**Six-axis robot arm on a floor track**

**Who it is for**
- A builder of automation cells, selling to metalworking shops that want one arm to tend a row of machines.
- About 100 a year. Middle price: buyers compare us with a second fixed arm, not with the cheapest track.

**Work**
- Carries 40 kg, tool included. The load's centre may lie 150 mm ahead of the tool flange and 100 mm off its axis.
- Reaches 2.5 m from the arm's vertical axis to the wrist centre, on both sides of the track.
- 9 m track with at least 6.5 m of usable travel, at 1.5 m/s, reached within 0.5 s.
- The three main joints turn at 150°/s or more.
- Returns to a taught point within 0.5 mm, approached from the same side.
- The last 0.9 m of the arm passes through a 400 x 400 mm machine door.

**Site**
- Floor space for the track 10.5 x 1.2 m; arm's mounting face at most 600 mm above the floor.
- Concrete floor, up to 20 mm out of level.
- Indoors, dry, with dust and stray chips; two shifts.
- No piece longer than 7 m in transport. Whole machine under 3.5 t.

**Fits to**
- Tools: ISO 9409-1-100-6-M8.
- A separate control cabinet, 3 x 400 V and 24 V.
- A 24 V tool connection on the arm.

**Safety and service**
- ISO 10218-1, including a working range that the customer can narrow.
- Arm joints can be freed by hand control with the drives off.
- The loaded carriage is stopped at the track's ends from full speed, even if drive and brake fail.
- Track can be greased without dismantling anything.

## Design

**1. Load cases first**

Fully stretched, the load's centre lies 2.63 m from the shoulder: 40 x 9.81 x 2.63 = 1,030 N m. I estimate the arm beyond the shoulder at 227 kg, centred 1.1 m out: 227 x 9.81 x 1.1 = 2,450 N m. The shoulder must therefore hold about 3,480 N m. About the vertical axis, 280 mm further back, arm and load tilt the base with 4.2 kN m; the turret's own offset comes on top. Carriage, arm and load together are about 980 kg. These masses are estimates, to be weighed.

**2. A 9 m bed that travels as 6 m and 3 m**

One 9 m weldment breaks the transport limit, and three of 3 m would need two precise joints. I use one 6 m and one 3 m section, dowelled and bolted. Rails and racks bridge the joint.

Each side is a 300 x 150 x 8 S235 hollow section on feet at most 1,125 mm apart. Without the turret's offset, the worse rail sees 4.2/0.66 + 4.8 = 11.2 kN. As one point load at mid-span, that bends the beam by 11,200 x 1,125³/(48 x 210,000 x 7.8 x 10⁷) = 0.02 mm. Twenty levelling screws lift the feet 10 to 40 mm off the floor; forty M20 anchors hold them.

**3. Covered rails under a low carriage**

Bellows would use up track length at both ends when folded. Fixed sheet covers don't, but the carriage must reach round them. Four saddles, 98 mm high, rise 12 mm inside the covers' edges and carry a 30 mm plate. The arm's seat is then 525 mm above the floor.

Preloaded size 35 blocks, 980 mm apart along the track and 660 across, tolerate only about a tenth of a millimetre of height error across the track, and less along it. So the carriage plate starts at 40 mm, is stress-relieved and milled on both faces, and its saddle seats lie in one plane within 0.02 mm. The four saddles are ground as a set.

**4. Rack and pinion for the long travel**

- A 50 mm ball screw with 40 mm lead would need 2,250 rpm; on a 7.5 m span it whirls at about 110 rpm.
- A belt that long stretches differently at each position.
- A module 3 rack keeps the same stiffness along the bed. The 30-tooth pinion moves 300 mm a turn, so 1.5 m/s needs 3,000 rpm through a 10:1 gearbox. That is the motor's top speed, with no reserve.

Reaching speed in 0.5 s takes 980 x 3 = 2,940 N, and the motor's rotor 0.007 x 628 x 10 x 0.94/0.0477 = 870 N more. The 19 N m stall torque gives 19 x 10 x 0.94/0.0477 = 3,740 N, slightly less than both. At full speed they take 3,810 x 1.5/0.94 = 6.1 kW, a short overload for a 3 kW motor, which its torque curve must confirm at 3,000 rpm. Jack screws slide the drive plate to set the backlash.

Two hydraulic buffers are screwed through each end plate and stand out 96 mm behind it, so that their length costs no travel. With the far pair fully pressed, the rack still reaches 25 mm past the pinion's centre, which keeps the drive in mesh. The carriage brings ½ x 980 x 1.5² = 1,100 J and the motor's rotor about ½ x 0.007 x 314² = 350 J, while a faulty drive can push on with 9,000 N. With the arm stretched to one side, the centre of mass lies 4.2/(0.98 x 9.81) = 0.44 m off the middle and the buffers only 0.33 m, so one buffer takes nearly all of it. A buffer of 1,300 J with 50 mm stroke would fall 600 J short. Mine have 100 mm and take 3,400 J each, against 1,100 + 350 + 9,000 x 0.1 = 2,350 J.

On average such a buffer pushes with 2,350/0.1 = 23,500 N; I allow a third more for the peak, 31,000 N. It acts 82 mm above the notch in the end plate, where the plate is 156 mm wide. At 20 mm thickness that would be 31,000 x 82/(156 x 20²/6) = 244 MPa, past the yield of S235, so the plate is 40 mm thick and sees 61 MPa. Toward the nearest screw, 236 mm away, it bends over a slanting width of 410 mm: 31,000 x 236/(410 x 40²/6) = 67 MPa.

**5. Direct joints, without a balancer**

A balancer would relieve the shoulder but fill the space behind it, where the arm must swing. I put a large reducer and motor on the axis instead. Torques are motor stall torque x ratio x 0.8.

| Axis | Needs, N m | Gives, N m | Reducer rating, N m |
|---|---|---|---|
| 1, arm and load, track accelerating at 3 m/s² | 1,290 | 1,950 | 1,960 |
| 2, stretched | 3,480 | 3,740 | 4,900 |
| 3, forearm level | 1,300 | 1,500 | 1,600 |
| 4 and 5, load to the side | 153 | 203 | 712 and 255 |
| 6, load 100 mm off axis | 39 | 107 | 140 |

Each reducer's own bearing carries its joint. The hand also has a 6012 ball bearing opposite reducer 5. It should float axially so that the reducer alone locates the hand, but both its rings are still drawn as press fits; one needs a sliding fit.

**6. Iron low down, aluminium further out**

Base and turret are ductile iron; their mass doesn't load the shoulder. The base's web carries the tilting moment and is 36 mm thick beside the hub, 26 at the wall.

The lower arm is a hollow A356 casting with 9 mm walls, 1,100 mm between axes. In iron at the same wall, a casting of about 40 kg would gain 66 kg: 66 x 9.81 x 0.5 = 320 N m, more than the shoulder's 260 N m reserve. Steel washer rings spread the reducer screws' preload over the aluminium.

**7. Wrist motors in the wrist**

Motors behind the elbow would unload the forearm, but need two long concentric shafts through it, with their bearings and gears. Motors 5 and 6 lie across the wrist housing and drive by toothed belts; a mitre pair turns the drive to axis 6. Their 7.4 kg costs axis 3 about 7.4 x 9.81 x 0.82 = 60 N m. The wrist is 346 mm wide over its belt covers.

**8. A full turn with a hard stop**

A fixed stop with width of its own would take away part of the 360°. An ear on the slew ring instead swings a pawl from one pin to the other, so the ring passes once before it is stopped. Twenty M12 holes under the ring's rim are ready for dogs that narrow the range; the dogs themselves are not part of this design. On axes 2 and 3, cast lugs meet steel sectors 2.5° beyond the working range.

**9. Cables through the joints**

The chain is fixed near mid-track, so its moving run spans 3.82 m at most; the chosen chain supports itself to 4.5 m. Fifteen cables rise through a 62 mm bore in axis 1. Two conduits loop past shoulder and elbow, and a coil in the forearm takes up axis 4's twist. The wrist's leads end in four couplings, so it comes off as a unit. Tool connectors sit on turret and elbow.

**Making 100 a year**

- Bed: sawn and laser-cut steel, welded and stress-relieved. Rail and rack seats are milled afterwards from 25 mm pads to 20, which removes weld distortion. The end plates are flame-cut, then threaded for the buffers.
- Covers, deck and trough: 2 mm sheet, laser-cut and bent.
- Arm housings: sand castings, because this volume won't repay metal moulds. They need draft, core openings and machining stock; related bearing and motor seats are bored in one set-up.
- Gears: four in 16MnCr5, hobbed, case-hardened and ground in the bore. The flanks stay as hobbed.
- Shafts, guards and tool flange: turned C45.
- Bought: motors with brakes and absolute encoders, reducers, guides, racks, chain, buffers, brushes, bearings, seals, belts and connectors.

**Assembly and service**

1. Join, level and anchor the bed; fit rails, racks, the far end plate, two of the three decks and the troughs.
2. Build the carriage on its guide blocks, slide it on, then fit the near end plate, the last deck, oiler, brushes, drive, chain and covers.
3. Build the arm from the base upwards and the wrist separately.
4. Draw the harness in while the forearm and elbow are open, close the elbow, plug in the wrist and screw it on, then close the connector box.
5. Bolt the arm to the carriage with four M20 screws and two dowels.
6. Grease the guide blocks and refill the rack oiler through five nipples under the carriage's front edge.

**Check against the brief**

- 40 kg: not shown yet, and to be tested. The shoulder's holding torque has only 7% in hand on estimated masses. If the arm weighs 24 kg more, that is gone and axis 2 needs a stronger motor; until it is weighed, long holds at full stretch should be avoided.
- Reach: met, 2,547 mm. Both sides: met, ±180°.
- Travel: met, 7.2 m between limit switches.
- Track speed: met at the motor's limit. Acceleration: to be tested.
- Main joints: met by ratio, 175°/s; loaded cycles to be tested.
- Repeatability: to be tested. Gearbox and rack play total about 0.22 mm when direction reverses.
- Door: met, 346 x 240 mm.
- Floor space: met, 9.33 x 1.04 m, including the chain's loop beyond the far end.
- Seat height: met, 550 mm at the highest levelling. Uneven floor: met, 30 mm of adjustment.
- Transport: met, 6 m. Mass: open; the estimate of about 3.2 t is too close to 3.5 t, so the parts' masses must be added up before release.
- Tool flange: met, six M8 on a 100 mm circle with a 63 mm pilot. Supply: met, 3 x 400 V and 24 V from a separate cabinet. Tool connection: met, 24 V on turret and elbow.
- Dust and two shifts: to be tested. The rack is open from above to stray chips. A brush near each end of the carriage sweeps its teeth ahead of pinion and oiler, both ways; if chips still get through in the dust test, the rack needs a cover strip.
- ISO 10218-1: conformity to be tested. Narrowing the range: missed so far; the holes are there, but the dogs are still to be designed. Two must be made that meet the pawl as the ear does.
- Freeing the arm: met, six brake buttons. With the brake of axis 2, 3 or 5 lifted the arm or the loaded hand can sink, so it must be propped or slung first, and a label must say so. The track's brake would otherwise need its drive, so a seventh button lifts it from the 24 V supply, to free anyone pinned by the carriage.
- End stops: met by calculation, and to be tested. One buffer alone takes 3,400 J against 2,350 J, with the drive still pushing.
- Greasing without dismantling: met, through the five nipples.
- Price: not costed; a costing must set it against a second fixed arm.

Other weak spots:

- The shoulder's 9,000 N m peak, plus 267 x 9.81 x 0.28 = 730 N m from the weight and more while the arm speeds up, exceeds reducer 1's 8,820 N m tilting rating. Its short-time limit must be confirmed or the drive current reduced.
- The shoulder stop has only 2.3 mm of metal inside its screw holes, and it is rigid. At 175°/s the loaded arm brings at least ½ x (40 x 2.63² + 227 x 1.1²) x 3.05² = 2,560 J; even spread over 2.5°, that takes 59 kN m, too much for the cast lug. Stop and lug must be redesigned to yield over a wider angle, which costs some range and may widen the barrel. Pawl, dogs and elbow stop must pass the same kind of sum before release.
- The chain's end screws engage 6 mm of thread.
- Conduit and coil life is untested; both need an endurance run over the joints' full ranges.

Next steps:

1. Redesign the shoulder stop with its lug, and design the dogs together with the pawl that they meet; release waits for both.
2. Run the loaded carriage into the end stops, with the arm stretched to one side, and do the dust test.

design.py (build123d, millimetres) builds the pieces and their assembly, and ends with product, the parts list, where each made piece names the folder of its shop programs. Part 1 of 6:

FILE: design.py
"""A six-axis arm for 40 kg and 2.5 m on a welded floor track of 9 m, driven by rack and pinion."""

import functools
import math
from bisect import bisect
from itertools import accumulate
from typing import NamedTuple

from build123d import *


CUT = Mode.SUBTRACT
HERE, DOWN = Location(), Rot(180, 0, 0)
TO_X, FROM_X, TO_Y, FROM_Y = Rot(0, 90, 0), Rot(0, -90, 0), Rot(-90, 0, 0), Rot(90, 0, 0)  # turn +z onto +x, -x, +y, -y
CROSSWISE, BACKWARD = Location(Plane.YZ), Rot(0, 180, 0)
SIDES = (-1, 1)
PITCH = {3: 0.5, 4: 0.7, 5: 0.8, 6: 1, 8: 1.25, 10: 1.5, 12: 1.75, 16: 2, 20: 2.5}  # ISO 261 coarse
CLEAR = {3: 3.4, 4: 4.5, 5: 5.5, 6: 6.6, 8: 9, 10: 11, 12: 13.5, 16: 17.5, 20: 22}  # ISO 273 medium
SINK = {5: 10, 6: 11, 8: 15, 10: 18, 12: 20}  # DIN 974 counterbores
WASHERS = {6: (6.4, 12, 1.6), 8: (8.4, 16, 1.6), 12: (13, 24, 2.5), 20: (21, 37, 3)}  # ISO 7089
KEYS = {19: (6, 2.5), 22: (6, 2.5), 35: (10, 3), 40: (12, 3), 60: (10, 3)}  # DIN 6885 by shaft: width, height over the shaft
SHAFT_TAPS = {19: 6, 22: 8, 35: 12}  # DIN 332 D
SPOT = 2  # depth of a spot face in a cast surface
FIT, PRESS = 0.1, 0.02  # come off every spigot, and off every bearing's seat
CLOSE = 0.04  # comes off the two pilots that line up the centre gear's bearings; they are gauged to H6/g5
TIGHT = 0.01  # goes on every dowel (m6) and every bearing's journal (k5)
DOWEL_IN = {6: 8, 8: 12, 10: 12}  # by diameter, how far a dowel goes into each piece
DOWEL_SLOT = (4, 0.02)  # a dowel that works with a pilot or a second dowel stands in a slot, that much longer and wider than itself
CORD, THIN_CORD = 3, 1.5
GLANDS = {CORD: (4, 2.3), THIN_CORD: (2, 1.1)}  # O-ring grooves by cord: width and depth, ISO 3601-2
GAUGE = (6, 7)  # two such holes across a joint take the mastering gauge when it stands at zero


class Bolts(NamedTuple):
    """A bolt circle; with fan, three groups whose screws stand that many degrees apart."""

    pcd: float
    n: int
    d: int
    start: float = 0
    fan: float = 0

    def at(self, z=0, frame=HERE):
        group = self.n // 3
        angles = [120 * (k // group) + self.fan * (k % group - (group - 1) / 2) if self.fan else 360 * k / self.n for k in range(self.n)]
        return [frame * Rot(0, 0, self.start + a) * Pos(self.pcd / 2, 0, z) for a in angles]


class Servo(NamedTuple):
    """An AC servo motor: flange face on z = 0, shaft toward -z; stator, brake and encoder follow each other along +z."""

    frame: float
    pilot: float
    bolts: Bolts
    shaft: float
    shaft_l: float
    flange: float
    stator: float
    brake: float
    encoder: float


class Reducer(NamedTuple):
    """A reducer unit with its own output bearing: output face on z = 0, input side toward +z."""

    flange: float
    body: float
    output: float
    flange_z: tuple
    length: float
    case_bolts: Bolts
    output_bolts: Bolts
    dowel: Bolts
    bore: float = 0


class Sector(NamedTuple):
    """A hard stop, arc degrees long, under some of a reducer's case screws. A lug of the lower arm runs against its ends; way is 1 where the case turns, -1 where the arm does."""

    reducer: Reducer
    screws: tuple
    arc: float
    height: float
    lug: float
    way: int

    @property
    def angle(self):
        return 360 / self.reducer.case_bolts.n * sum(self.screws) / len(self.screws)

    @property
    def radii(self):
        return self.reducer.body / 2 + 1, self.reducer.flange / 2 + 1


class Gear(NamedTuple):
    module: float
    teeth: int
    width: float
    helix: float = 0
    backlash: float = 0.1

    @property
    def r(self):
        return self.module * self.teeth / 2 / math.cos(math.radians(self.helix))

    @property
    def tip(self):
        return 2 * (self.r + self.module)


# ---------------------------------------------------------------- bed
MODULE = 3000
LONG, BED = 2 * MODULE, 3 * MODULE
MODULES = [k * MODULE for k in range(3)]
FOOT_L, FOOT_W, FOOT_T = 230, 300, 20
LIFT, LEVEL_L, LEVEL_PAD = 15, 70, (80, 10)  # each foot is levelled from 10 to 40 over the floor, locked, anchored and grouted
FOOT_TOP = LIFT + FOOT_T
FEET_X = [190 + 1125 * k for k in range(6)], [LONG + 150 + 900 * k for k in range(4)]
ANCHOR_X, ANCHOR_Y, LEVEL_Y = 80, 265, 250
BEAM_W, BEAM_H, BEAM_WALL, BEAM_R = 150, 300, 8, 16  # EN 10219
INNER = 222
OUTER, BEAM_TOP = INNER + BEAM_W, FOOT_TOP + BEAM_H
CROSS_W, CROSS_H, CROSS_WALL, CROSS_R, CROSS_TOP = 100, 200, 6, 12, BEAM_TOP - 20
CROSS_X = [500 + 1000 * k for k in range(9)]
FLANGE_T, FLANGE_Z = 20, (FOOT_TOP + 20, CROSS_TOP)
FLANGE_HOLES, FLANGE_DOWELS = [(y, FOOT_TOP + z) for y in (-170, 0, 170) for z in (70, 210)], [(170 * s, FOOT_TOP + 140) for s in SIDES]
PAD_W, PAD_T, PAD_STOCK, RAIL_Y = 50, 20, 25, 330  # the seats are milled out of the stock once the bed is welded, stress-relieved at 580 C, straightened and dowelled
PAD_L, SHORT_PAD_L, RACK_PAD_W = 2000, 1000, 65  # the pads are butted in lengths that the mill's table takes
BEARER_W, BEARER_Y = 40, -8
SHEET, SHEET_R = 2, 4
DECK_TOP = BEAM_TOP + SHEET
DECK = [(-140, CROSS_TOP + 1), (-20, CROSS_TOP + 1), (-20, BEAM_TOP + 1), (290, BEAM_TOP + 1)]  # mid-line of the sheet
DECK_LOW_Y, DECK_HIGH_Y, EARTH_Y = -85, (72, 172), 45  # screws and earth stud
TROUGH_Y, TROUGH_W, TROUGH_H = 122, 210, 100
TROUGH = [(TROUGH_Y + s * TROUGH_W / 2, DECK_TOP + z) for s, z in ((-1, TROUGH_H), (-1, 1), (1, 1), (1, TROUGH_H))]
TROUGH_TOP = DECK_TOP + SHEET
FEED_SLOT, FEED_SLOT_AT, SLOT_EDGE = (120, 70, 20), Pos(90, 68, TROUGH_TOP), 5  # the cabinet's cables come in under a beam and up through deck and trough, plugs first
COVER_IN, COVER_OUT, COVER_TOP, COVER_LOW, COVER_R = 290, 418, BEAM_TOP + 126, BEAM_TOP - 20, 6
COVER = [(-COVER_IN, COVER_TOP - 1), (1 - COVER_OUT, COVER_TOP - 1), (1 - COVER_OUT, COVER_LOW + 1), (-OUTER - 1, COVER_LOW + 1), (-OUTER - 1, COVER_LOW - 42)]
COVER_SCREW_X, COVER_SCREW_Z = [250 + 500 * k for k in range(6)], COVER_LOW - 28
SEAM = 3
COVER_CAP_L, COVER_CAP_LEG, COVER_CAP_HOLE = 80, 129, 64
COVER_CAP = [(COVER_CAP_LEG, 0), (0, 0), (0, -COVER_CAP_LEG)]
COVER_CAP_HOLES = [Pos(0, COVER_CAP_HOLE, SHEET / 2), Pos(0, -SHEET / 2, -COVER_CAP_HOLE) * FROM_Y]
COVER_CAP_SEATS = [Pos(0, s * (COVER_OUT + SHEET / 2), COVER_TOP + SHEET / 2) * Rot(-45 - 45 * s, 0, 0) for s in SIDES]
END_T, NOTCH_Y, LIFT_HOLE = 40, (10, 262), (-185, BEAM_TOP + 80)
BUFFER_D, BUFFER_L, BUFFER_STROKE = 64, 190, 100  # each stops the loaded carriage alone from 1.5 m/s, 2350 J with the drive still pushing
BUFFER_BACK, BUFFER_NUT, BUFFER_Z = 136, (75, 15), BEAM_TOP + 84  # its threaded body goes back through the end plate
FLAG, FLAG_L, LIMIT_Y, HOME_X, HOME_Y = 16, 260, -213, 860, -192  # a limit stays tripped until its buffers are fully pressed

# ---------------------------------------------------------------- guides and rack: size 35 profile rail, ISO 12090-1
RAIL_W, RAIL_H, RAIL_SINK = 34, 29, 12
RAIL_L, RAIL_START, RAIL_PITCH = 2240, 20, 80  # a length of each rail, and one of the rack, bridges the joint of the bed
RAIL_HOLES = range(RAIL_PITCH // 2, RAIL_L, RAIL_PITCH)
RAIL_Z = BEAM_TOP + PAD_T
BLOCK_L, BLOCK_W, BLOCK_H, BLOCK_GAP = 112, 100, 48, 7.5
BLOCK_HOLES = [(31 * i, 41 * j) for i in SIDES for j in SIDES]
RACK_L, RACK_W, RACK_PITCH, RACK_SINK = 1000, 29, 10, 9
RACK_HOLES, RACK_DOWELS, RACK_HOLE_Y = [62.5 + 125 * k for k in range(8)], (125, 875), -17
RACK_X = [780 + RACK_L * k for k in range(8)]  # the pinion stays in mesh over the buffers' whole stroke
PINION = Gear(3, 30, 30, -math.degrees(math.acos(3 * math.pi / RACK_PITCH)), 0.15)  # left-hand, for the catalogue's right-hand rack; 300 a turn
FELT = PINION._replace(teeth=18, width=24, backlash=0.4)

# ---------------------------------------------------------------- carriage; its sizes count from the middle of its top face
CARRIAGE_X, CARRIAGE_Z = 7395, BEAM_TOP + 190
CARRIAGE_L, CARRIAGE_W, CARRIAGE_T = 1200, 740, 30
CARRIAGE_STOCK, DRIVE_PLATE_STOCK = 40, 16  # as rolled; each plate is machined to its thickness on both faces
CARRIAGE = Pos(CARRIAGE_X, 0, CARRIAGE_Z)
SADDLE_X, SADDLE_L, SADDLE_WING, SADDLE_RISER, SADDLE_TIP, SADDLE_LIP = 490, 140, 30, (-92, -52), 54, 6
SADDLE_H = CARRIAGE_Z - CARRIAGE_T - RAIL_Z - BLOCK_H
SADDLE_HOLES, SADDLE_SINK = [(x, sum(SADDLE_RISER) / 2) for x in (-50, 0, 50)], 18
SADDLE_DOWELS = [(25 * s, sum(SADDLE_RISER) / 2) for s in SIDES]
SADDLE_SLOT = (Pos(*SADDLE_DOWELS[1], SADDLE_H), 8, DOWEL_IN[8] + 1)
SADDLE_SEATS = [Pos(i * SADDLE_X, j * RAIL_Y, RAIL_Z + BLOCK_H - CARRIAGE_Z) * Rot(0, 0, 90 - 90 * j) for j in SIDES for i in SIDES]
TRAVEL = [round(end - CARRIAGE_X - s * (SADDLE_X + SADDLE_L / 2 + BUFFER_L)) for s, end in zip(SIDES, (0, BED))]
DRIVE_X, DRIVE_Y = 405, -102
RACK_Y = DRIVE_Y - PINION.r
RACK_SHOULDER = INNER + RACK_Y + PINION.module - RACK_W
DRIVE_PLATE, DRIVE_PLATE_T, DRIVE_SLOTS, DRIVE_SLOT_L = 300, 15, 128, 10
DRIVE_BOLTS = Bolts(260, 4, 12, 45)
DRIVE = CARRIAGE * Pos(DRIVE_X, DRIVE_Y, DRIVE_PLATE_T)
PLANET_FLANGE, PLANET_FLANGE_T, PLANET_D, PLANET_DROP, PLANET_RISE, PLANET_SHAFT = 230, 18, 160, 130, 85, 40
PINION_Z, PINION_HUB, CAP_T = BEAM_TOP + 1, 64, 10
SUN_SCREW_Z = 40
PLANET_END = CARRIAGE_Z + DRIVE_PLATE_T - PINION_Z - 1
PINION_L = PLANET_END - PLANET_DROP - 1
JACK_L, JACK_W, JACK_H, JACK_GAP, JACK_X, JACK_HOLD_X = 160, 25, 16, 8, 30, 62
JACK = CARRIAGE * Pos(DRIVE_X, DRIVE_Y + DRIVE_PLATE / 2 + JACK_GAP + JACK_W / 2)
OILER_X, OILER_Z = 205, BEAM_TOP + 3
BRACKET_T, BRACKET_R = 6, 8
SWITCH_L, SWITCH_FLOOR = 220, BEAM_TOP + 47 - CARRIAGE_Z
SWITCH_BRACKET = [(y, z - BRACKET_T / 2) for y, z in ((-110, -CARRIAGE_T), (-165, -CARRIAGE_T), (-165, SWITCH_FLOOR), (-230, SWITCH_FLOOR))]
SWITCH_X, OVERRUN = 95, 150  # a limit trips that far before its buffers
SWITCHES = [(-SWITCH_X, LIMIT_Y), (0, HOME_Y), (SWITCH_X, LIMIT_Y)]
FLAGS = [(CARRIAGE_X + TRAVEL[0] + OVERRUN - SWITCH_X - FLAG_L, LIMIT_Y), (HOME_X, HOME_Y), (CARRIAGE_X + TRAVEL[1] - OVERRUN + SWITCH_X, LIMIT_Y)]
SWITCH_HOLES = [(x, -125) for x in (-45, 45)]
HUB_AT, HUB_HOLES, PASS_AT, PASS_D, CARRIAGE_EARTH = (60, -40), 45, (380, 170), 40, (290, 190)  # sensor hub, cable hole and earth stud
NIPPLES_AT, NIPPLE_PITCH, NIPPLE_BLOCK, NIPPLE_HOLES = (575, 90), 20, (30, 130, 22), 56  # under the carriage's front edge
BRUSH_X, BRUSH_Y, BRUSH_W, BRUSH_T = 560, -100, 50, 5  # one near each end of the carriage sweeps the rack ahead of pinion and oiler
BRUSH_HOLES = [(i * BRUSH_X + 15 * j, BRUSH_Y + 20) for i in SIDES for j in SIDES]

# ---------------------------------------------------------------- cable chain
LINK, CHAIN_W, CHAIN_H, CHAIN_SIDE = 100, 198, 96, 16
CHAIN_LAP, CHAIN_BAR, CHAIN_SPAN = 30, (30, 6), 4500  # the upper run carries itself that far with 3 kg/m in it, and spans 3820 at most
CHAIN_X, LINKS_LOW, LINKS_BEND = 3850, 47, 5
CHAIN_R = LINK / 2 / math.sin(math.pi / 2 / LINKS_BEND)
CHAIN = Pos(CHAIN_X, TROUGH_Y, TROUGH_TOP + CHAIN_H / 2)
CURL, LINKS_HIGH = 180 / LINKS_BEND, 5
KINKS = [0] * LINKS_LOW + [CURL / 2] + [CURL] * (LINKS_BEND - 1) + [CURL / 2] + [0] * (LINKS_HIGH - 1)  # of each link against the one before
LINKS = list(accumulate(KINKS[1:], lambda at, kink: at * Pos(LINK, 0) * Rot(0, -kink, 0), initial=CHAIN))
CHAIN_TAB_T, CHAIN_HOLE_Y, CHAIN_PIN, LANE, COMB_X = 6, 50, 36, 25, -52
CHAIN_LUGS, CHAIN_LUG_H, CHAIN_SWING = Bolts(68, 3, 14), 5, CURL + 0.5  # they stop each link at straight and at the bend's radius
ANCHOR_L, ANCHOR_W, ANCHOR_T, FEED_X, FEED_HOLE_Y = 220, 160, 8, -165, 70
FEED_PLATE_X, FEED_PLATE_L, FEED_PITCH = -530, 280, 220
FEED_W = {24: 124, 16: 98, 10: 78}  # housings by size, EN 175301-801
FEED_HOLES = [(i * FEED_PITCH / 2, j * FEED_HOLE_Y) for i in SIDES for j in SIDES]
ANCHOR_HOLES = [(x, s * y) for x, y in ((0, CHAIN_HOLE_Y), (COMB_X, CHAIN_HOLE_Y), (FEED_X, FEED_HOLE_Y)) for s in SIDES]
SHELF = TROUGH_TOP + 2 * CHAIN_R - CARRIAGE_Z
SHELF_W, SHELF_X = 130, round(LINKS[-1].position.X - LINK - CARRIAGE_X, 2)
CHAIN_BRACKET = [(x, z - BRACKET_T / 2) for x, z in ((500, BRACKET_T), (580, BRACKET_T), (580, SHELF), (SHELF_X + 60, SHELF))]
SHELF_HOLES = [(SHELF_X + x, s * CHAIN_HOLE_Y) for x in (0, COMB_X) for s in SIDES]
CHAIN_BRACKET_HOLES = [(525, y) for y in (-45, 45)]

# ---------------------------------------------------------------- axes; the arm's x points forward, its y to the left
ARM_X = -230
SHOULDER_X, SHOULDER_Z, LOWER_L, ELBOW_Z, FOREARM_L, HAND_L = 280, 730, 1100, 200, 1150, 200
POSE_2, POSE_3, POSE_5 = 4, 26, 70
RANGES, OVERTRAVEL = {1: (-180, 180), 2: (-90, 150), 3: (-180, 75)}, 2.5  # the hard stops of the main axes lie that far beyond their ranges
ARM_Y = -150
BASE = CARRIAGE * Pos(ARM_X, 0) * Rot(0, 0, -90)
SHOULDER = Pos(SHOULDER_X, 0, SHOULDER_Z)
LEAN = BASE * SHOULDER * Rot(0, POSE_2, 0)
LOWER = LEAN * Location(Plane((0, ARM_Y, 0), (0, 0, 1), (0, -1, 0)))  # x along the lower arm, z outward
ELBOW = LEAN * Pos(0, 0, LOWER_L) * Rot(0, POSE_3, 0) * Pos(0, 0, ELBOW_Z)  # x along axis 4
WRIST = Pos(FOREARM_L, 0, 0)
HAND = ELBOW * WRIST * Rot(0, POSE_5, 0)  # x along axis 6

# ---------------------------------------------------------------- motors and reducers
SERVO_3KW = Servo(180, 114.3, Bolts(200, 4, 12, 45), 35, 79, 18, 150, 55, 45)
SERVO_4KW = SERVO_3KW._replace(shaft_l=65)
SERVO_7KW = SERVO_3KW._replace(stator=290, brake=80, encoder=60)
SERVO_2KW = Servo(130, 110, Bolts(145, 4, 8, 45), 22, 55, 12, 165, 50, 45)
SERVO_1KW = Servo(80, 70, Bolts(90, 4, 5, 45), 19, 35, 8, 105, 35, 30)
SHOULDER_OUT = 4  # a motor shaft's shoulder stands that far before the flange
RV_1 = Reducer(347, 296, 260, (95, 127), 138, Bolts(322, 16, 12), Bolts(200, 18, 12, 60, 15), Bolts(240, 1, 10, 60), 75)  # size 200C
RV_2 = Reducer(325, 284, 245, (32, 72), 137, Bolts(304, 16, 12), Bolts(196, 18, 12, 60, 15), Bolts(196, 1, 10))  # size 500
RV_3 = Reducer(238, 200, 170, (24, 54), 104, Bolts(220, 12, 10), Bolts(136, 12, 10, 60, 20), Bolts(140, 1, 10))  # size 160
RV_4 = Reducer(200, 170, 150, (20, 45), 70, Bolts(186, 12, 6), Bolts(124, 12, 8), Bolts(124, 1, 8, 15), 46)  # size 200, hollow
WAVE_5 = Reducer(164, 135, 100, (39, 53), 65, Bolts(150, 8, 6, 22.5), Bolts(68, 8, 8), Bolts(70, 1, 6, 22.5))  # size 40
WAVE_6 = Reducer(138, 110, 84, (26, 40), 62, Bolts(124, 8, 5, 22.5), Bolts(44, 8, 6), Bolts(60, 1, 6, 22.5))  # size 32
CYCLOIDS, UNITS = {1: RV_1, 2: RV_2, 3: RV_3}, {4: RV_4, 5: WAVE_5, 6: WAVE_6}
CRANKS = {RV_1: (196, 104), RV_2: (136, 28), RV_3: (96, 20)}  # circle of the crankshafts, diameter of the input pinion
RV_SPIGOT, RV_SPIGOT_H = 110, 5
RATIOS = {1: 34.86, 2: 123, 3: 156, 4: 39, 5: 50, 6: 50, 7: 10}
MOTOR_RINGS, SPIGOT_RINGS, SOLE_RING = {1: 130, 2: 130, 3: 116}, {1: 96, 2: 50, 3: 50}, 460  # bores of the O-rings that shut the grease baths of axes 1 to 3
MOTOR_4_RING, DRAIN_RING, TRUNNION_RING = 73, 34, 83
HAND_RING, PILOT_RING, PILOT_RING_Z = 84, 105, 50  # they shut the hand's grease bath at reducers 5 and 6
SECTORS = {2: Sector(RV_2, (4, 5, 6), 80, 30, 18, -1), 3: Sector(RV_3, (2, 3), 66, 25, 12, 1)}
SECTOR_SOLE, SECTOR_HORN, HUB_LAND = 10, 12, 4

# ---------------------------------------------------------------- base and turret
BASE_D, BASE_TOP_D, BASE_H, BASE_WALL, BASE_SOLE, BASE_MOUTH = 520, 492, 256, 11, 20, 436
WEB_Z, WEB_D, WEB_BORE = (148, 190), 270, 76  # the web bears the arm's whole tilting moment: 36 thick at the hub, 26 at the wall
LUG_W, LUG_REACH, LUG_H, LUG_BOLTS = 130, 328, 34, Bolts(590, 4, 20, 45)
BASE_DOWELS, BASE_DOWEL_DEPTH = Bolts(472, 2, 16, 90), 14
BASE_SLOT = (BASE_DOWELS.at()[1] * DOWN, BASE_DOWELS.d, BASE_DOWEL_DEPTH)
NECK_X, NECK_W, NECK_H = -410, 256, 192
BOX_W, BOX_H, BOX_WALL, BOX_R, BOX_Z, LID_T = 250, 100, 5, 10, 135, 6
BOX = Pos(NECK_X, 0, BOX_Z) * FROM_X * Rot(0, 0, 90)  # x across, y down, z to the rear
BOX_SCREWS = [(110 * i, 35 * j) for i in SIDES for j in SIDES]
GASKET_T, GASKET_GAP, GASKET_EAR = 3, 2, 25  # closed-cell neoprene foam, free and squeezed
BOX_WASHER = (*WASHERS[6][:2], GASKET_GAP)
BACK_T, BACK_OPENING, PILLAR_L, PILLAR_STUD = 8, (180, 70), 80, 22
BOX_FLOOR = GASKET_GAP + BACK_T
BOX_L, BOX_MID = BOX_FLOOR + PILLAR_L, BOX_FLOOR + (PILLAR_L - GASKET_GAP) / 2
SIGNAL_SOCKET, POWER_SOCKET = Pos(BOX_W / 2, 0, BOX_MID) * TO_X, Pos(40, BOX_H / 2, BOX_MID) * TO_Y
INSERT, INSERT_HOLES, INSERT_IN = (112, 36, 5), [(65 * i, 16 * j) for i in SIDES for j in SIDES], 12  # panel cut-out of size 24B, EN 175301-801
HOOD, HOOD_Z, HOOD_GLANDS, HOOD_REACH = (120, 43, 6), (27, 105), (47, 85), 88
BOARD_L, BOARD_W, BOARD_T, BOARD_X, STANDOFF = 100, 60, 1.6, 30, 12
BOARD_HOLES = [(45 * i, 25 * j) for i in SIDES for j in SIDES]
BOARD_PLUGS, CELL_AT = [(40, 0), (-40, 0)], (-6, 19)
CELL_PEGS = [(CELL_AT[0] + 23.25 * s, CELL_AT[1] - 6 * s) for s in SIDES]  # of the AA holder
BUTTONS, SOCKET_L = [(x, y) for x in (-90, -65, -40) for y in (-14, 14)] + [(-77.5, -35)], 62  # the last one, above the arm's six, lifts the track's brake
ENTRY_X, BOX_EARTH_X, BOX_BOND_X, HARNESS_D = -40, 60, 103, 62
DRAIN = Rot(0, 0, 120) * Pos(CRANKS[RV_1][0] / 2, 0)  # under a crankshaft, at the bottom of reducer 1
DRAIN_IN, DRAIN_OUT = DRAIN * Pos(0, 0, WEB_Z[0] - SPOT) * DOWN, DRAIN * Pos((BASE_D - CRANKS[RV_1][0] - 4) / 2, 0, 75) * TO_X
SEAL_1 = (70, 90, 10)  # ISO 6194
RING_D, RING_T = 540, 25
RING_TOP = WEB_Z[1] + RV_1.flange_z[0]
RING_BOLTS, RING_DOWEL = Bolts(502, 20, 12, 9), Bolts(502, 1, 10, 90)
REGISTER_D, REGISTER_BORE, REGISTER_H = 444, 352, 5  # the slew ring's spigot, which centres the turret on reducer 1
EAR_R, EAR_W = 305, 30
DOG_HOLES = Bolts(514, 20, 12, 4.5)  # under the slew ring's rim, for dogs that narrow the range of axis 1, ISO 10218-1
PAWL_BLOCK, PAWL_BLOCK_H, PAWL_SINK, PAWL_SEAT = (90, 125), 60, 13, Pos(-355, 0, NECK_H + 7)
PAWL_BLOCK_HOLES = [(x, s * y) for x, y in ((-25, 46), (29, 20)) for s in SIDES]
PAWL_L, PAWL_W, PAWL_T, PAWL_HUB, PAWL_BORE, PAWL_SWING = 90, 24, 25, 44, 16, 32  # the ear swings the pawl over, so that axis 1 keeps its full turn
PAWL_GROUND = 0.4  # comes off each face of the plate, and gives the pawl its end play
PAWL_PIVOT, PAWL_PIN, PAWL_PIN_L = Pos(-15, 0, PAWL_BLOCK_H), 20, 60
PAWL_PINS = [PAWL_PIVOT * Rot(0, 0, s * PAWL_SWING) * Pos(46, s * (PAWL_W + PAWL_PIN) / 2) for s in SIDES]
BUSH, BUSH_HEAD = (10, 15, 9), (18, 3)  # DIN 172; the two on base and slew ring take the mastering gauge with axis 1 at 45 degrees
BASE_BUSH, RING_BUSH = Rot(0, 0, -9) * Pos(BASE_TOP_D / 2 + 3, 0, 230) * TO_X, Rot(0, 0, -54) * Pos(RING_D / 2, 0, -RING_T / 2) * TO_X
SKIRT_T, SKIRT_RISE, DRUM_D, DRUM_TOP, DRUM_WALL, DRUM_ROOF = 15, 6, 464, 425, 12, 399
GEAR_1, PINION_1, GEAR_1_Z = Gear(2, 105, 22), Gear(2, 30, 26), 349
BEARING_1, GUARD_D = (70, 90, 10), 76  # 61814, ISO 15
BEARING_1_Z = GEAR_1_Z + GEAR_1.width - BEARING_1[2]
FOOT_BEARING = (80, 100, 10)  # 61816, ISO 15: it carries the centre gear, and the upper one finds its own height on the guard
FOOT_BEARING_Z, FLOAT = RV_1.length - FOOT_BEARING[2], 0.5
MOTOR_1_ANGLE = 135
MOTOR_1 = Rot(0, 0, MOTOR_1_ANGLE) * Pos(GEAR_1.r + PINION_1.r, 0, DRUM_TOP)
NECK = [(385, 52, 196, -104, 92, 3.5, 0), (450, 52, 214, -116, 98, 3.5, 0), (530, 66, 282, -128, 102, 4, 0), (620, 100, 392, -132, 102, 4.5, 0), (720, 122, 436, -132, 102, 4.5, 0)]
NECK_AT, NECK_WALL, NECK_WINDOW = Plane((0, 0, 0), (0, 0, 1), (0, 1, 0)), 14, (500, 84)
BARREL_D, BARREL_Y, BARREL_WALL, BARREL_END = 356, (ARM_Y + 4, 117), 15, 26
SEAT_2 = ARM_Y + RV_2.flange_z[1]
TURRET_PLUGS = [SHOULDER * Rot(0, a, 0) * Pos(0, 0, BARREL_D / 2) for a in (0, 22, 135)] + [Pos(-DRUM_D / 2, 0, z) * FROM_X for z in (330, 370)]  # fill, vent and drain of axis 2, fill and vent of axis 1
TURRET_GAUGE = SHOULDER * Pos(2 - BARREL_D / 2, ARM_Y + 20) * FROM_X
STAY_W, STAY_X, STAY_Y, STAY_KNEE, STAY_LEAN, STAY_REACH = 80, -30, -65, 520, 20, 265
STAY_HOLES = [(STAY_X + 25 * s, STAY_Y - 40) for s in SIDES]
HOSE_RING_D, HOSE_RING_WALL, HOSE_RING_H, HOSE_RING_AT = 159, 6, 36, (256, 170, 925)
MAST_W, MAST_T, MAST_R, MAST_X = 60, 10, 12, 60
MAST = [(MAST_X - 55, DRUM_TOP + MAST_T / 2), (MAST_X, DRUM_TOP + MAST_T / 2), (MAST_X, HOSE_RING_AT[2] + 18), (HOSE_RING_AT[0] - HOSE_RING_D / 2, HOSE_RING_AT[2] + 18)]
STAY_TIP = Pos(STAY_X, STAY_Y, STAY_KNEE) * Rot(0, STAY_LEAN, 0) * Pos(0, 0, STAY_REACH) * TO_Y * Rot(0, 0, -90)  # x up the leaning leg, z to the left
STAY = [(STAY_Y - 55, DRUM_TOP + MAST_T / 2), (STAY_Y, DRUM_TOP + MAST_T / 2), (STAY_Y, STAY_KNEE)]
STAY_LEG = [corner for s in SIDES for corner in (Vector(STAY_X + s * STAY_W / 2, STAY_Y, STAY_KNEE), (STAY_TIP * Pos(0, s * (STAY_W / 2 - 3))).position)[::-s]]
MAST_HOLES = [(MAST_X - 42, HOSE_RING_AT[1] + y) for y in (-18, 18)]
OUTLET_L, OUTLET_W, OUTLET_H, OUTLET_HOLES = 110, 70, 56, 45
OUTLET_1 = Rot(0, 0, 252) * Pos(196, 0, DRUM_TOP) * Rot(0, 0, 90)

# ---------------------------------------------------------------- lower arm: x runs along it, z outward from the reducers' faces
ARM_MID, ARM_TOP, ARM_DRAFT, ARM_WALL = 58, 180, 1 / 40, 9  # the mould parts at ARM_MID
HUBS = [(0, 172, 16), (LOWER_L, 123, 0)]  # x, radius, and the angle at which the sides leave it
ARM_SIDE = [(170, 142), (330, 132), (560, 126), (850, 123)]  # x, half the width
ARM_OUTER = [(-180, 84), (0, 113), (200, 156), (500, 174), (800, 168), (960, 150), (LOWER_L, 114), (1230, 82)]  # x, z
ARM_INNER = [(-180, 14), (60, 20), (300, 39), (560, 44), (850, 42), (LOWER_L, 26), (1230, 16)]
ARM_EDGES = (20, 12)  # radii round the outer and the inner face
HUB_FACES = {k: sector.reducer.body - 10 for k, sector in SECTORS.items()}
RECESSES = [(0, 44, 134, 150, 268, 52), (LOWER_L, 59, 92, 106, -228, 36)]  # x, z of the floor, radius at the floor and at the mouth, reach and radius of the tail
ARM_ROOM_X, WINDOW_D = (125, 1000), 76
# Seats of the conduit holders, with x the way that the conduit leaves; the upper one lies outside all that the elbow sweeps
ARM_WINDOWS = [Pos(x, 0, z) * DOWN * Rot(0, 0, -back) for x, z, back in ((290, 31, 45), (630, 38, 60))]
ARM_EARTH = Pos(ARM_WINDOWS[1].position.X, 0, 152) * DOWN  # inside, across from the upper window
WASHER_RINGS, WASHER_RING_T = {2: (166, 226), 3: (112, 160)}, 6  # by axis: they spread the screws' preload over the aluminium
ARM_GAUGES = [Pos(x, 0, ARM_MID) * Rot(0, 0, 10 * way) * Pos(0, r) * TO_Y for (x, r, _), way in zip(HUBS, (1, -1))]
ARM_PAD_X, ARM_PAD, ARM_PAD_Z, ARM_PAD_HOLES = 750, (44, 130), 177, 40
ARM_RIB, ARM_RIB_Z = ((190, 166), (490, 150)), (47, 146)  # low and wide, on the back of the arm: the ends of its crest, and its sides

# ---------------------------------------------------------------- elbow and forearm, along axis 4
ELBOW_X, ELBOW_W, ELBOW_H, ELBOW_R, ELBOW_WALL, ELBOW_RIM = (-168, 104), 240, (-70, 185), 25, 8, 20
ELBOW_PADS, PAD, PAD_R = (-135, 60), (36, 80), 16
SIDE_RECESS, SIDE_RECESS_AT, SIDE_RECESS_DEPTH = (180, 170), (-32, 55), 8
OUTLET_3 = Pos(-15, SIDE_RECESS_DEPTH - ELBOW_W / 2, 45) * FROM_Y
AXIS_3 = Pos(0, 0, -ELBOW_Z)
SEAT_3, MOTOR_3_Y, BARREL_3_D, BARREL_3_END = ARM_Y + RV_3.flange_z[1], 75, 252, 23
VALVE, ELBOW_PLUG = [AXIS_3 * Rot(0, a, 0) * Pos(0, y, BARREL_3_D / 2 - draft) for a, y, draft in ((150, -50, 1.2), (200, 0, 0))]
VALVE_D, VALVE_L, TRAP_D, TRAP_L, TRAP_CONE = 36, 152, 62, 30, 18
ELBOW_PORT, ELBOW_PORT_D = Pos(ELBOW_X[0], 0, -113) * FROM_X * Rot(0, 0, 90), 40  # seat of the conduit holder
ELBOW_ENTRY, ENTRY_WALL = Pos(-10, ELBOW_W / 2 + 4, -10) * TO_Y, 14  # for the leads of motor 3
ENTRY, ENTRY_H, ENTRY_CUT, ENTRY_LEADS = (98, 58, 6), 17, (65, 36, 6), {"power 3": 16, "feedback 3": -16}  # cut-out of size 10B, EN 175301-801
ENTRY_HOLES = [(41.5 * i, 16 * j) for i in SIDES for j in SIDES]
ELBOW_GAUGE = AXIS_3 * Pos(1 - BARREL_3_D / 2, -55) * FROM_X
REAR_T, REAR_SCREWS = 6, [(104 * s, z) for s in SIDES for z in (-50, 58, 165)]
PLATE_4_T, CASE_4_D, CASE_4_FLANGE, CASE_4_END = 12, 252, 14, 262
CASE_4_X = ELBOW_X[1] + PLATE_4_T
CASE_4_SHORT = [(102 * s, z) for s in SIDES for z in (105, 165)]
CASE_4_LONG, CASE_4_LOW, CASE_4_SINK = [(y * s, z) for s in SIDES for y, z in ((107, -36), (109, 30))], [(50 * s, -101) for s in SIDES], (14, 28)
CASE_4_PLUGS = [Pos(70, 0) * Rot(a, 0, 0) * Pos(0, 0, CASE_4_D / 2 - 1) for a in (-48, 180)]  # fill and drain
CASE_4_GAUGE, COLLAR_GAUGE_X = Pos(134, CASE_4_D / 2 - 2) * TO_Y, 276
CASE_4_DOWELS = [(102 * s, 135) for s in SIDES]
GEAR_4, PINION_4 = Gear(2, 65, 13), Gear(2, 32, 22)  # the gear passes the reducer's seat, the pinion its motor's
GEAR_4_X, GEAR_4_L, HOLLOW_4 = CASE_4_X + 2.5, 31, 60
SMALL_HUB_L = SERVO_1KW.shaft_l - SHOULDER_OUT + 0.5  # from the shoulder of a small motor's shaft to just past its end
MOTOR_4_Z, LOBE_Z = GEAR_4.r + PINION_4.r, 105
OUTPUT_4 = 275
SEAT_4 = OUTPUT_4 - RV_4.flange_z[1]
SEAL_4 = (44, 60, 8)  # ISO 6194
COLLAR_D, COLLAR_X, COLLAR_SPIGOT = 264, (266, 286), 164
TUBE_X, TUBE_D, TUBE_FLANGE_D, TUBE_FLANGE_T, TUBE_SPIGOT = (COLLAR_X[1], 570), (186, 164), (248, 216), 13, 156
TUBE_BOLTS = Bolts(224, 10, 8, 18), Bolts(194, 10, 8, 18)
TUBE_DOWELS = Bolts(224, 1, 8), Bolts(194, 1, 8)
BULKHEAD_D, BULKHEAD_T, BULKHEAD_X, TUBE_MOUTH = 152, 5, TUBE_X[1] + 5, 120
BULKHEAD_BOLTS, COUPLINGS, COUPLING_ENDS = Bolts(136, 4, 5, 45), Bolts(60, 4, 20), (-38, 36)

# ---------------------------------------------------------------- wrist
WRIST_ROWS = [(x, -w, w, -h, h, n, 0) for x, w, h, n in ((TUBE_X[1], 108, 108, 2), (600, 108, 108, 2.1), (690, 112, 114, 3.4), (800, 112, 116, 4.5), (920, 112, 113, 4.5), (1040, 108, 94, 4.5))]
WRIST_WALL, CHEEK_Y, FORK_Y, CROTCH = 8, 125, 73, FOREARM_L - 185
CHEEK = (725, 92, FOREARM_L, 104)  # x and radius of the rear and the front end
COVER_RIM, COVER_RIM_T, COVER_SPOT, BELT_COVER_H, BELT_COVER_WALL = 13, 9, 1.5, 48, 4
BELT_COVER_SCREWS = [(CHEEK[0] - CHEEK[1] + 7, 0), (CHEEK[2] + CHEEK[3] - 7, 0)] + [(x, s * (CHEEK[1] - 7 + (x - CHEEK[0]) * (CHEEK[3] - CHEEK[1]) / (CHEEK[2] - CHEEK[0]))) for s in SIDES for x in (CHEEK[0], 940, CHEEK[2])]
BELT_PITCH, BELT_W, BELT_Y, BELT_T, BELT_LINE = 5, 15, 139, 2.5, 0.57  # HTD 5M
TEETH_MOTOR, TEETH_5, TEETH_6, BELT_5_L, BELT_6_L = 25, 40, 28, 700, 900
PULLEY_Y, PULLEY_W = 136, 21


def belt_centres(length, teeth):
    """Centre distance at which a belt of that length lies taut on the motor's pulley and one of so many teeth."""
    free, step = length - BELT_PITCH * (TEETH_MOTOR + teeth) / 2, BELT_PITCH * (teeth - TEETH_MOTOR) / math.pi
    return (free + math.sqrt(free**2 - 2 * step**2)) / 4


CENTRES_5, CENTRES_6 = belt_centres(BELT_5_L, TEETH_5), belt_centres(BELT_6_L, TEETH_6)
MOTOR_5, MOTOR_6 = Pos(FOREARM_L - CENTRES_5, CHEEK_Y, 0) * TO_Y, Pos(FOREARM_L - CENTRES_6, -CHEEK_Y, 0) * FROM_Y  # z outward
MOUNT, MOUNT_T, MOUNT_WINDOW = (132, 92), 6, (92, 88)
MOUNT_SLOTS = [(56 * i, 30 * j) for i in SIDES for j in SIDES]
HAND_Y, HAND_HUB_D, HAND_BORE, HAND_FLOOR, HAND_SPOT = 70, 116, 88, 54, 18
HAND_X, HAND_R = 125, 70
HAND_PLUGS = [Rot(0, a, 0) * Pos(0, 0, HAND_R) for a in (-30, -150)]  # fill and drain
HAND_GAUGES, CHEEK_GAUGE = [Pos(0, 50, -HAND_R) * DOWN, Pos(HAND_X - 13, 0, HAND_R)], WRIST * Pos(0, 90, -CHEEK[3]) * DOWN
HAND_ROWS = [(-68, -62, 62, -68, 68, 4, 0), (10, -63, 63, -68, 68, 3.5, 0), (70, -67, 67, -69, 69, 2.4, 0), (HAND_X, -69, 69, -69, 69, 2, 0)]
OUTPUT_5, OUTPUT_6 = HAND_Y - 3, HAND_X + WAVE_6.flange_z[1]
SEAT_5 = OUTPUT_5 + WAVE_5.flange_z[0]
MITRE, MITRE_BACK, MITRE_FRONT, MITRE_HUB = Gear(2.5, 24, 11, 0, 0.25), 52, 23, 44
SHAFT, SHAFT_END = 19, PULLEY_Y + PULLEY_W
TRUNNION_BOLTS = Bolts(102, 6, 5)
BEARING_5, BEARING_5_Y = (60, 95, 18), 98  # 6012, ISO 15
BEARING_6, BEARING_6_Y = (20, 42, 12), (58, 110)  # 6004, ISO 15
SEAL_6, SEAL_6_Y, TRUNNION_RING_Y = (20, 35, 7), 102, 64  # ISO 6194; with the O-ring it keeps the mitre gears' grease from the belt
TOOL_D, TOOL_PILOT, TOOL_BOLTS, TOOL_DOWEL = 125, 63, Bolts(100, 6, 8, 30), Bolts(100, 1, 8)  # ISO 9409-1-100-6-M8

# ---------------------------------------------------------------- harness: each cable's diameter, and its radius and angle in the bundle
ROUND_CORE = {"power 5": 7, "feedback 5": 5, "power 6": 7, "feedback 6": 5, "power 4": 7, "feedback 4": 5, "feedback 3": 7, "arm earth": 4, "elbow outlet": 6}
STAY_LAY = {"power 3": (9, 0, 0)} | {name: (d, 10.5, 40 * k) for k, (name, d) in enumerate(ROUND_CORE.items())}
ELBOW_LAY = {name: lay for name, lay in STAY_LAY.items() if name != "arm earth"}
HARNESS_LAY = STAY_LAY | {"power 2": (15, 22, 60), "feedback 2": (7, 22, 20), "power 1": (12, 22, 110), "feedback 1": (7, 22, 150), "turret outlet": (6, 22, 270)}
CARRIAGE_LAY = {"switches": (6, 8, 90), "carriage earth": (6, 8, 270)}
LAY = HARNESS_LAY | CARRIAGE_LAY
GROMMET_L, GROMMET_GRIP, CABLE_GRIP, EARTH_H = 24, 1.5, 0.5, 12
CONDUIT, CONDUIT_BORE, CONDUIT_ROOT = 34.5, 29, 31  # corrugated polyamide 12, size NW 29, over both moving loops
HOLDER_D, HOLDER_L, HOLDER_H, HOLDER_T, GRIP_D, GRIP_X = 48, 50, 40, 6, 38, 14
SHELL_LUGS, SHELL_SCREWS = (-8, 10, -36, 36, HOLDER_L / 2 - 6, HOLDER_L / 2 + 6), [Pos(0, 30 * s, HOLDER_L / 2) * FROM_X for s in SIDES]
WINDOW_FLANGE, PORT_FLANGE = (88, 88), (HOLDER_L, 72)
STAY_CLAMP = STAY_TIP * Pos(-HOLDER_L / 2, 0, MAST_T / 2)
WEAR_RING_D, WEAR_RING_L = 56, 30
SERVICE_COIL = (665, 712, 68)  # from x, to x and radius of the turn of slack that lets the wrist be plugged in before it is closed up


# ================================================================ features
class Hole(NamedTuple):
    """A hole as the drawing calls it out; at is its mouth, with z pointing out of the piece."""

    kind: str
    at: Location
    d: float
    depth: float
    through: bool = True
    pitch: float = 0
    sink: tuple = ()


HOLES, _called_out = {}, []


def piece(build):
    """Builds a piece once, and keeps its hole table in HOLES."""

    @functools.cache
    @functools.wraps(build)
    def make(*sizes):
        _called_out.clear()
        part = build(*sizes)
        HOLES[id(part)] = list(_called_out)
        return part

    return make


def spots(points, z=0, frame=HERE):
    return [frame * Pos(x, y, z) for x, y in points]


def flange_holes(flange, z=0, frame=HERE):
    """The four screw holes of a conduit holder."""
    return spots([(i * (flange[0] / 2 - 7), j * (flange[1] / 2 - 6)) for i in SIDES for j in SIDES], z, frame)


def flipped(places):
    return [at * DOWN for at in places]


def outline(points, plane=Plane.XY):
    """A face through points (u, v); a third number rounds that corner, or chamfers it if negative."""
    with BuildSketch(mode=Mode.PRIVATE) as sketch:
        Polygon(*[p[:2] for p in points], align=None)
        for u, v, r in (p for p in points if len(p) > 2):
            corner = sketch.vertices().sort_by_distance((u, v))[0]
            fillet(corner, r) if r > 0 else chamfer(corner, -r)
    return plane * sketch.face()


def egg(x0, r0, x1, r1, plane=Plane.XY):
    """Two circles on the x axis and their tangents."""
    lean = math.asin((r1 - r0) / (x1 - x0))
    a, b, c, d = [(x - r * math.sin(lean), s * r * math.cos(lean)) for x, r, s in ((x0, r0, 1), (x0, r0, -1), (x1, r1, -1), (x1, r1, 1))]
    way = math.copysign(1, x1 - x0)
    edges = [Edge.make_three_point_arc(a, (x0 - way * r0, 0), b), Edge.make_line(b, c), Edge.make_three_point_arc(c, (x1 + way * r1, 0), d), Edge.make_line(d, a)]
    return plane * Face(Wire(edges))


def band(r0, r1, arc, frame=HERE):
    """A piece of a ring, arc degrees long, with its middle on +x."""
    (a, b, c), (d, e, f) = [[polar(r, math.radians(k * arc / 2)) for k in (-1, 0, 1)] for r in (r0, r1)]
    return frame * Face(Wire([Edge.make_line(a, d), Edge.make_three_point_arc(d, e, f), Edge.make_line(f, c), Edge.make_three_point_arc(c, b, a)]))


def oblong(w, h, r, frame=HERE):
    return outline([(i * w / 2, j * h / 2, *([r] if r else [])) for i, j in ((-1, -1), (1, -1), (1, 1), (-1, 1))], Plane(frame))


def block(x0, x1, y0, y1, z0, z1, mode=Mode.ADD, at=(HERE,)):
    with Locations(*[place * Pos((x0 + x1) / 2, (y0 + y1) / 2, (z0 + z1) / 2) for place in at]):
        Box(abs(x1 - x0), abs(y1 - y0), abs(z1 - z0), mode=mode)


def disc(d, z0, z1, mode=Mode.ADD, at=(HERE,)):
    with Locations(*[place * Pos(0, 0, (z0 + z1) / 2) for place in at]):
        Cylinder(d / 2, abs(z1 - z0), mode=mode)


def revolved(profile, mode=Mode.ADD, at=HERE):
    """Revolves points (diameter, z), rounded or chamfered as in outline, about the z axis of at."""
    return revolve(outline([(d / 2, *rest) for d, *rest in profile], Plane(at * Location(Plane.XZ))), Axis(at), mode=mode)


def folded(line, t, r, x0, x1):
    """A sheet of thickness t, bent with inner radius r along a mid-line (y, z), from x0 to x1."""
    ways = [(Vector(*b) - Vector(*a)).normalized() for a, b in zip(line, line[1:])]
    sides = []
    for s in SIDES:
        side = []
        for point, a, b in zip(line, [ways[0], *ways], [*ways, ways[-1]]):
            at, turn = Vector(*point) + Vector(-(a + b).Y, (a + b).X) * (s * t / 2 / (1 + a.dot(b))), a.cross(b).Z
            side.append((at.X, at.Y, *([r if turn * s > 0 else r + t] if turn else [])))
        sides += side[::s]
    extrude(outline(sides, Plane.YZ.offset(x0)), x1 - x0, dir=(1, 0, 0))


def call_out(kind, places, profile, *sizes):
    _called_out.extend(Hole(kind, at, *sizes) for at in places)
    tool = Solid.revolve(outline([(d / 2, -z) for d, z in profile], Plane.XZ), 360, Axis.Z)
    with Locations(*places):
        add(tool, mode=CUT)


def point(d, depth):
    """The end of a blind hole: the 118 degree point of its drill."""
    return [(d, depth), (0, depth + 0.3 * d)]


def drill(places, d, depth, sink=()):
    """Through holes; sink is the diameter and depth of a counterbore."""
    mouth = [(0, 0), (sink[0], 0), sink, (d, sink[1])] if sink else [(0, 0), (d, 0)]
    call_out("drill", places, [*mouth, (d, depth), (0, depth)], d, depth, True, 0, sink)

def tap(places, d, depth, through=False, pitch=0):
    pitch = pitch or PITCH[d]
    end = [(0, depth)] if through else [(d - pitch, depth), *point(d - pitch, depth + 2.5 * pitch)]
    call_out("tap", places, [(0, 0), (d, 0), (d, depth), *end], d, depth, through, pitch)


def ream(places, d, depth, through=False):
    call_out("ream", places, [(0, 0), (d, 0), (d, depth), *([(0, depth)] if through else [(d - 0.3, depth), *point(d - 0.3, depth + 0.5)])], d, depth, through)


def gland(at, bore, cord=CORD):
    """The groove for an O-ring in a face."""
    w, depth = GLANDS[cord]
    revolved([(bore, 0), (bore + 2 * w, 0), (bore + 2 * w, -depth), (bore, -depth)], CUT, at)


def rim_gland(bore, outside, z):
    """The groove for an O-ring round a spigot."""
    half = GLANDS[CORD][0] / 2
    revolved([(bore, z - half), (outside, z - half), (outside, z + half), (bore, z + half)], CUT)


def dowel_hole(reducer, face):
    """For the dowel that clocks a reducer's output, in the face that bears on it."""
    ream(reducer.dowel.at(0, face), reducer.dowel.d, DOWEL_IN[reducer.dowel.d] + 1)


def slot_floor(at, d, depth):
    """Of a dowel's slot, which lies along x."""
    (longer, wider), floor = DOWEL_SLOT, Plane(at).offset(-depth)
    return egg(-longer / 2, (d + wider) / 2, longer / 2, (d + wider) / 2, floor)


def dowel_slot(at, d, depth):
    extrude(slot_floor(at, d, depth), depth, dir=Plane(at).z_dir, mode=CUT)


def output_slot(reducer):
    """The reducers are ordered with it."""
    dowel_slot(reducer.dowel.at()[0] * DOWN, reducer.dowel.d, DOWEL_IN[reducer.dowel.d] + 1)


def key(shaft, z0, z1, mode=Mode.ADD):
    """A feather key on the +x side of a shaft or, cut, its keyway in a hub."""
    w, h = KEYS[shaft]
    block(shaft / 2 - 2 - 2 * (mode == CUT), shaft / 2 + h + 0.3 * (mode == CUT), -w / 2, w / 2, z0, z1, mode)


def polar(r, angle, z=0):
    return Vector(r * math.cos(angle), r * math.sin(angle), z)


def lane(name, share=1):
    """From the middle of a bundle to one of its cables."""
    _, r, angle = LAY[name]
    return Pos(polar(share * r, math.radians(angle)))


def involute(gear):
    """The transverse section of hobbed 20 degree teeth, with a gap on +x."""
    m, r, slant = gear.module, gear.r, math.cos(math.radians(gear.helix))
    alpha, step = math.atan(math.tan(math.radians(20)) / slant), 2 * math.pi / gear.teeth
    base, root = r * math.cos(alpha), r - 1.25 * m
    form = math.hypot(base, max(r * math.sin(alpha) - 1.12 * m / math.sin(alpha), 0.01))
    inv = lambda a: math.tan(a) - a
    gap = lambda rho: step / 4 + gear.backlash / 2 / r - inv(alpha) + inv(math.acos(base / rho))
    land = step / 4 + (gear.backlash / 2 - 0.595 * m / slant) / r
    radii, edges = (form, (form + r + m) / 2, r + m), []
    for k in range(gear.teeth):
        a = k * step
        edges.append(Edge.make_three_point_arc(polar(root, a - land), polar(root, a), polar(root, a + land)))
        for s in SIDES:
            edges.append(Edge.make_tangent_arc(polar(root, a + s * land), polar(1, a + s * (land + math.pi / 2)), polar(form, a + s * gap(form))))
            edges.append(Edge.make_three_point_arc(*[polar(rho, a + s * gap(rho)) for rho in radii]))
        edges.append(Edge.make_three_point_arc(polar(r + m, a + gap(r + m)), polar(r + m, a + step / 2), polar(r + m, a + step - gap(r + m))))
    return Face(Wire(edges))


def twist(gear, z):
    """Degrees by which helical teeth have turned at height z."""
    return math.degrees(z * math.tan(math.radians(gear.helix)) / gear.r)


def teeth(gear, z0=0):
    face = Pos(0, 0, z0) * involute(gear)
    if gear.helix:
        add(Solid.extrude_linear_with_rotation(face, (0, 0, z0), (0, 0, gear.width), twist(gear, gear.width)))
    else:
        extrude(face, gear.width, dir=(0, 0, 1))


def section(x, y0, y1, z0, z1, n, mid, slope):
    """The outline across X at x: y0 to y1 wide at height mid, z0 to z1 high. n: 2 an ellipse, 6 nearly square. Both halves lean in from mid by slope, the draft."""
    y, half, edges = (y0 + y1) / 2, (y1 - y0) / 2, []
    for high in (z1 - mid, z0 - mid):
        lean = min(slope * abs(high), 0.6 * half)
        turns = [k * math.pi / 400 for k in range(401)]
        rise = [abs(math.sin(t)) ** (2 / n) if 0 < k < 400 else 0 for k, t in enumerate(turns)]
        fine = [Vector(x, y + (half - lean * r) * math.copysign(abs(math.cos(t)) ** (2 / n), math.cos(t)), mid + high * r) for t, r in zip(turns, rise)]
        run = [0, *accumulate((b - a).length for a, b in zip(fine, fine[1:]))]
        marks = [(bisect(run, s := run[-1] * k / 12) - 1, s) for k in range(1, 12)]
        points = [fine[0], *(fine[i] + (fine[i + 1] - fine[i]) * ((s - run[i]) / (run[i + 1] - run[i])) for i, s in marks), fine[-1]]
        ways = [Vector(0, -lean, way * high).normalized() * (run[-1] / 12) for way in (1, -1)]
        edges.append(Edge.make_spline(points, ways, parameters=list(range(13)), scale=False))
    return Wire(edges)


def even(rows, count=14):
    """Rows at even steps, on curves that pass through the given ones and never overshoot them."""
    steps = [b[0] - a[0] for a, b in zip(rows, rows[1:])]
    rates = [[(v - u) / h for u, v in zip(a, b)] for a, b, h in zip(rows, rows[1:], steps)]
    slopes = [rates[0], *([2 * p * q / (p + q) if p * q > 0 else 0 for p, q in zip(a, b)] for a, b in zip(rates, rates[1:])), rates[-1]]
    out = []
    for i in range(count):
        s, k = i * sum(steps) / (count - 1), 0
        while k < len(steps) - 1 and s > steps[k]:
            s, k = s - steps[k], k + 1
        t, h = s / steps[k], steps[k]
        out.append([(1 + 2 * t) * (1 - t) ** 2 * a + t * (1 - t) ** 2 * h * p + t * t * (3 - 2 * t) * b + t * t * (t - 1) * h * q for a, b, p, q in zip(rows[k], rows[k + 1], slopes[k], slopes[k + 1])])
    return out


def sculpted(rows, wall=0, at=Plane.XY):
    """A smooth, drafted solid along X through rows (x, y0, y1, z0, z1, n, mid); with wall, the room inside it."""
    inset = [(x, y0 + wall, y1 - wall, z0 + wall, z1 - wall, n, mid) for x, y0, y1, z0, z1, n, mid in rows]
    return Solid.make_loft([at * section(*row, math.tan(math.radians(2))) for row in even(inset)])


def lofted(*faces):
    """A solid with straight walls from face to face."""
    return Solid.make_loft([face.outer_wire() for face in faces], ruled=True)


def boss(w, h, r, depth, at):
    """A drafted pad of a casting, with its face on at."""
    add(lofted(oblong(w, h, r, at), oblong(w + depth / 10, h + depth / 10, r + depth / 20, at * Pos(0, 0, -depth))))


# ================================================================ bed
@piece
def make_beam(length):
    """Side beam, its outer side toward -y."""
    with BuildPart() as part:
        with BuildSketch(Plane.YZ):
            with Locations((0, BEAM_H / 2)):
                RectangleRounded(BEAM_W, BEAM_H, BEAM_R)
                RectangleRounded(BEAM_W - 2 * BEAM_WALL, BEAM_H - 2 * BEAM_WALL, BEAM_R - BEAM_WALL, mode=CUT)
        extrude(amount=length)
        tap([Pos(x0 + x, -BEAM_W / 2, COVER_SCREW_Z - FOOT_TOP) * FROM_Y for x0 in range(0, length, MODULE) for x in COVER_SCREW_X], 6, BEAM_WALL, True)
    return part.part


@piece
def make_cross_member():
    with BuildPart() as part:
        with BuildSketch(Plane.XZ):
            with Locations((0, -CROSS_H / 2)):
                RectangleRounded(CROSS_W, CROSS_H, CROSS_R)
                RectangleRounded(CROSS_W - 2 * CROSS_WALL, CROSS_H - 2 * CROSS_WALL, CROSS_R - CROSS_WALL, mode=CUT)
        extrude(amount=INNER, both=True)
        tap([Pos(0, DECK_LOW_Y)], 6, CROSS_WALL, True)
    return part.part


@piece
def make_bearer():
    with BuildPart() as part:
        block(-BEARER_W / 2, BEARER_W / 2, BEARER_Y, INNER - BEAM_R, 0, PAD_T)
        tap([Pos(0, y, PAD_T) for y in (EARTH_Y, *DECK_HIGH_Y)], 6, PAD_T, True)
    return part.part


@piece
def make_foot():
    """Two holes for M20 anchors and a thread for the levelling screw."""
    with BuildPart() as part:
        extrude(oblong(FOOT_L, FOOT_W, 5, Pos(0, -FOOT_W / 2)), FOOT_T)
        drill([Pos(s * ANCHOR_X, -ANCHOR_Y, FOOT_T) for s in SIDES], CLEAR[20], FOOT_T)
        tap([Pos(0, -LEVEL_Y, FOOT_T)], 20, FOOT_T, True)
    return part.part


@piece
def make_section_flange():
    with BuildPart() as part:
        block(-INNER, INNER, *FLANGE_Z, 0, FLANGE_T)
        drill(spots(FLANGE_HOLES, FLANGE_T), CLEAR[16], FLANGE_T)
        ream(spots(FLANGE_DOWELS, FLANGE_T), 16, FLANGE_T, True)
    return part.part


@piece
def make_rail_pad(length, master):
    """The master rail bears on a shoulder. The follower has none: its screws are tightened as the carriage runs along it."""
    with BuildPart() as part:
        block(0, length, -PAD_W / 2, PAD_W / 2, 0, PAD_STOCK)
        block(0, length, -RAIL_W / 2 if master else -PAD_W, PAD_W, PAD_T, PAD_STOCK, CUT)
        tap([Pos(x, 0, PAD_T) for x in range(RAIL_START + RAIL_HOLES[0], length, RAIL_PITCH)], 8, PAD_T, True)
    return part.part


@piece
def make_rack_pad(length):
    """The racks bear on its shoulder with their backs."""
    under = lambda holes: [Pos(x0 + (RACK_X[0] + x) % RACK_L, INNER + round(RACK_Y + RACK_HOLE_Y, 2), PAD_T) for x0 in range(0, length, RACK_L) for x in holes]
    with BuildPart() as part:
        block(0, length, 0, RACK_PAD_W, 0, PAD_STOCK)
        block(0, length, RACK_SHOULDER, RACK_PAD_W, PAD_T, PAD_STOCK, CUT)
        tap(under(RACK_HOLES), 8, PAD_T, True)
        ream(under(RACK_DOWELS), 8, PAD_T, True)
    return part.part


@piece
def make_switch_flag():
    with BuildPart() as part:
        block(0, FLAG_L, -FLAG / 2, FLAG / 2, 0, FLAG)
    return part.part


@piece
def make_deck(feed):
    with BuildPart() as part:
        folded(DECK, SHEET, SHEET_R, SEAM / 6, MODULE - SEAM / 6)
        drill([Pos(x, DECK_LOW_Y, CROSS_TOP + SHEET) for x in CROSS_X[:3]] + [Pos(x, y, DECK_TOP) for x in CROSS_X[:3] for y in DECK_HIGH_Y], 7, SHEET)
        drill([Pos(CROSS_X[0], EARTH_Y, DECK_TOP)], 18, SHEET)
        if feed:
            extrude(oblong(*FEED_SLOT, FEED_SLOT_AT), -2 * SHEET, mode=CUT)
    return part.part


@piece
def make_trough(feed):
    with BuildPart() as part:
        folded(TROUGH, SHEET, SHEET_R, SEAM / 6, MODULE - SEAM / 6)
        drill([Pos(x, y, TROUGH_TOP) for x in CROSS_X[:3] for y in DECK_HIGH_Y], 7, SHEET)
        drill([Pos(CROSS_X[0], EARTH_Y, TROUGH_TOP)], 18, SHEET)
        if feed:
            extrude(oblong(*FEED_SLOT, FEED_SLOT_AT), -SHEET, mode=CUT)
    return part.part
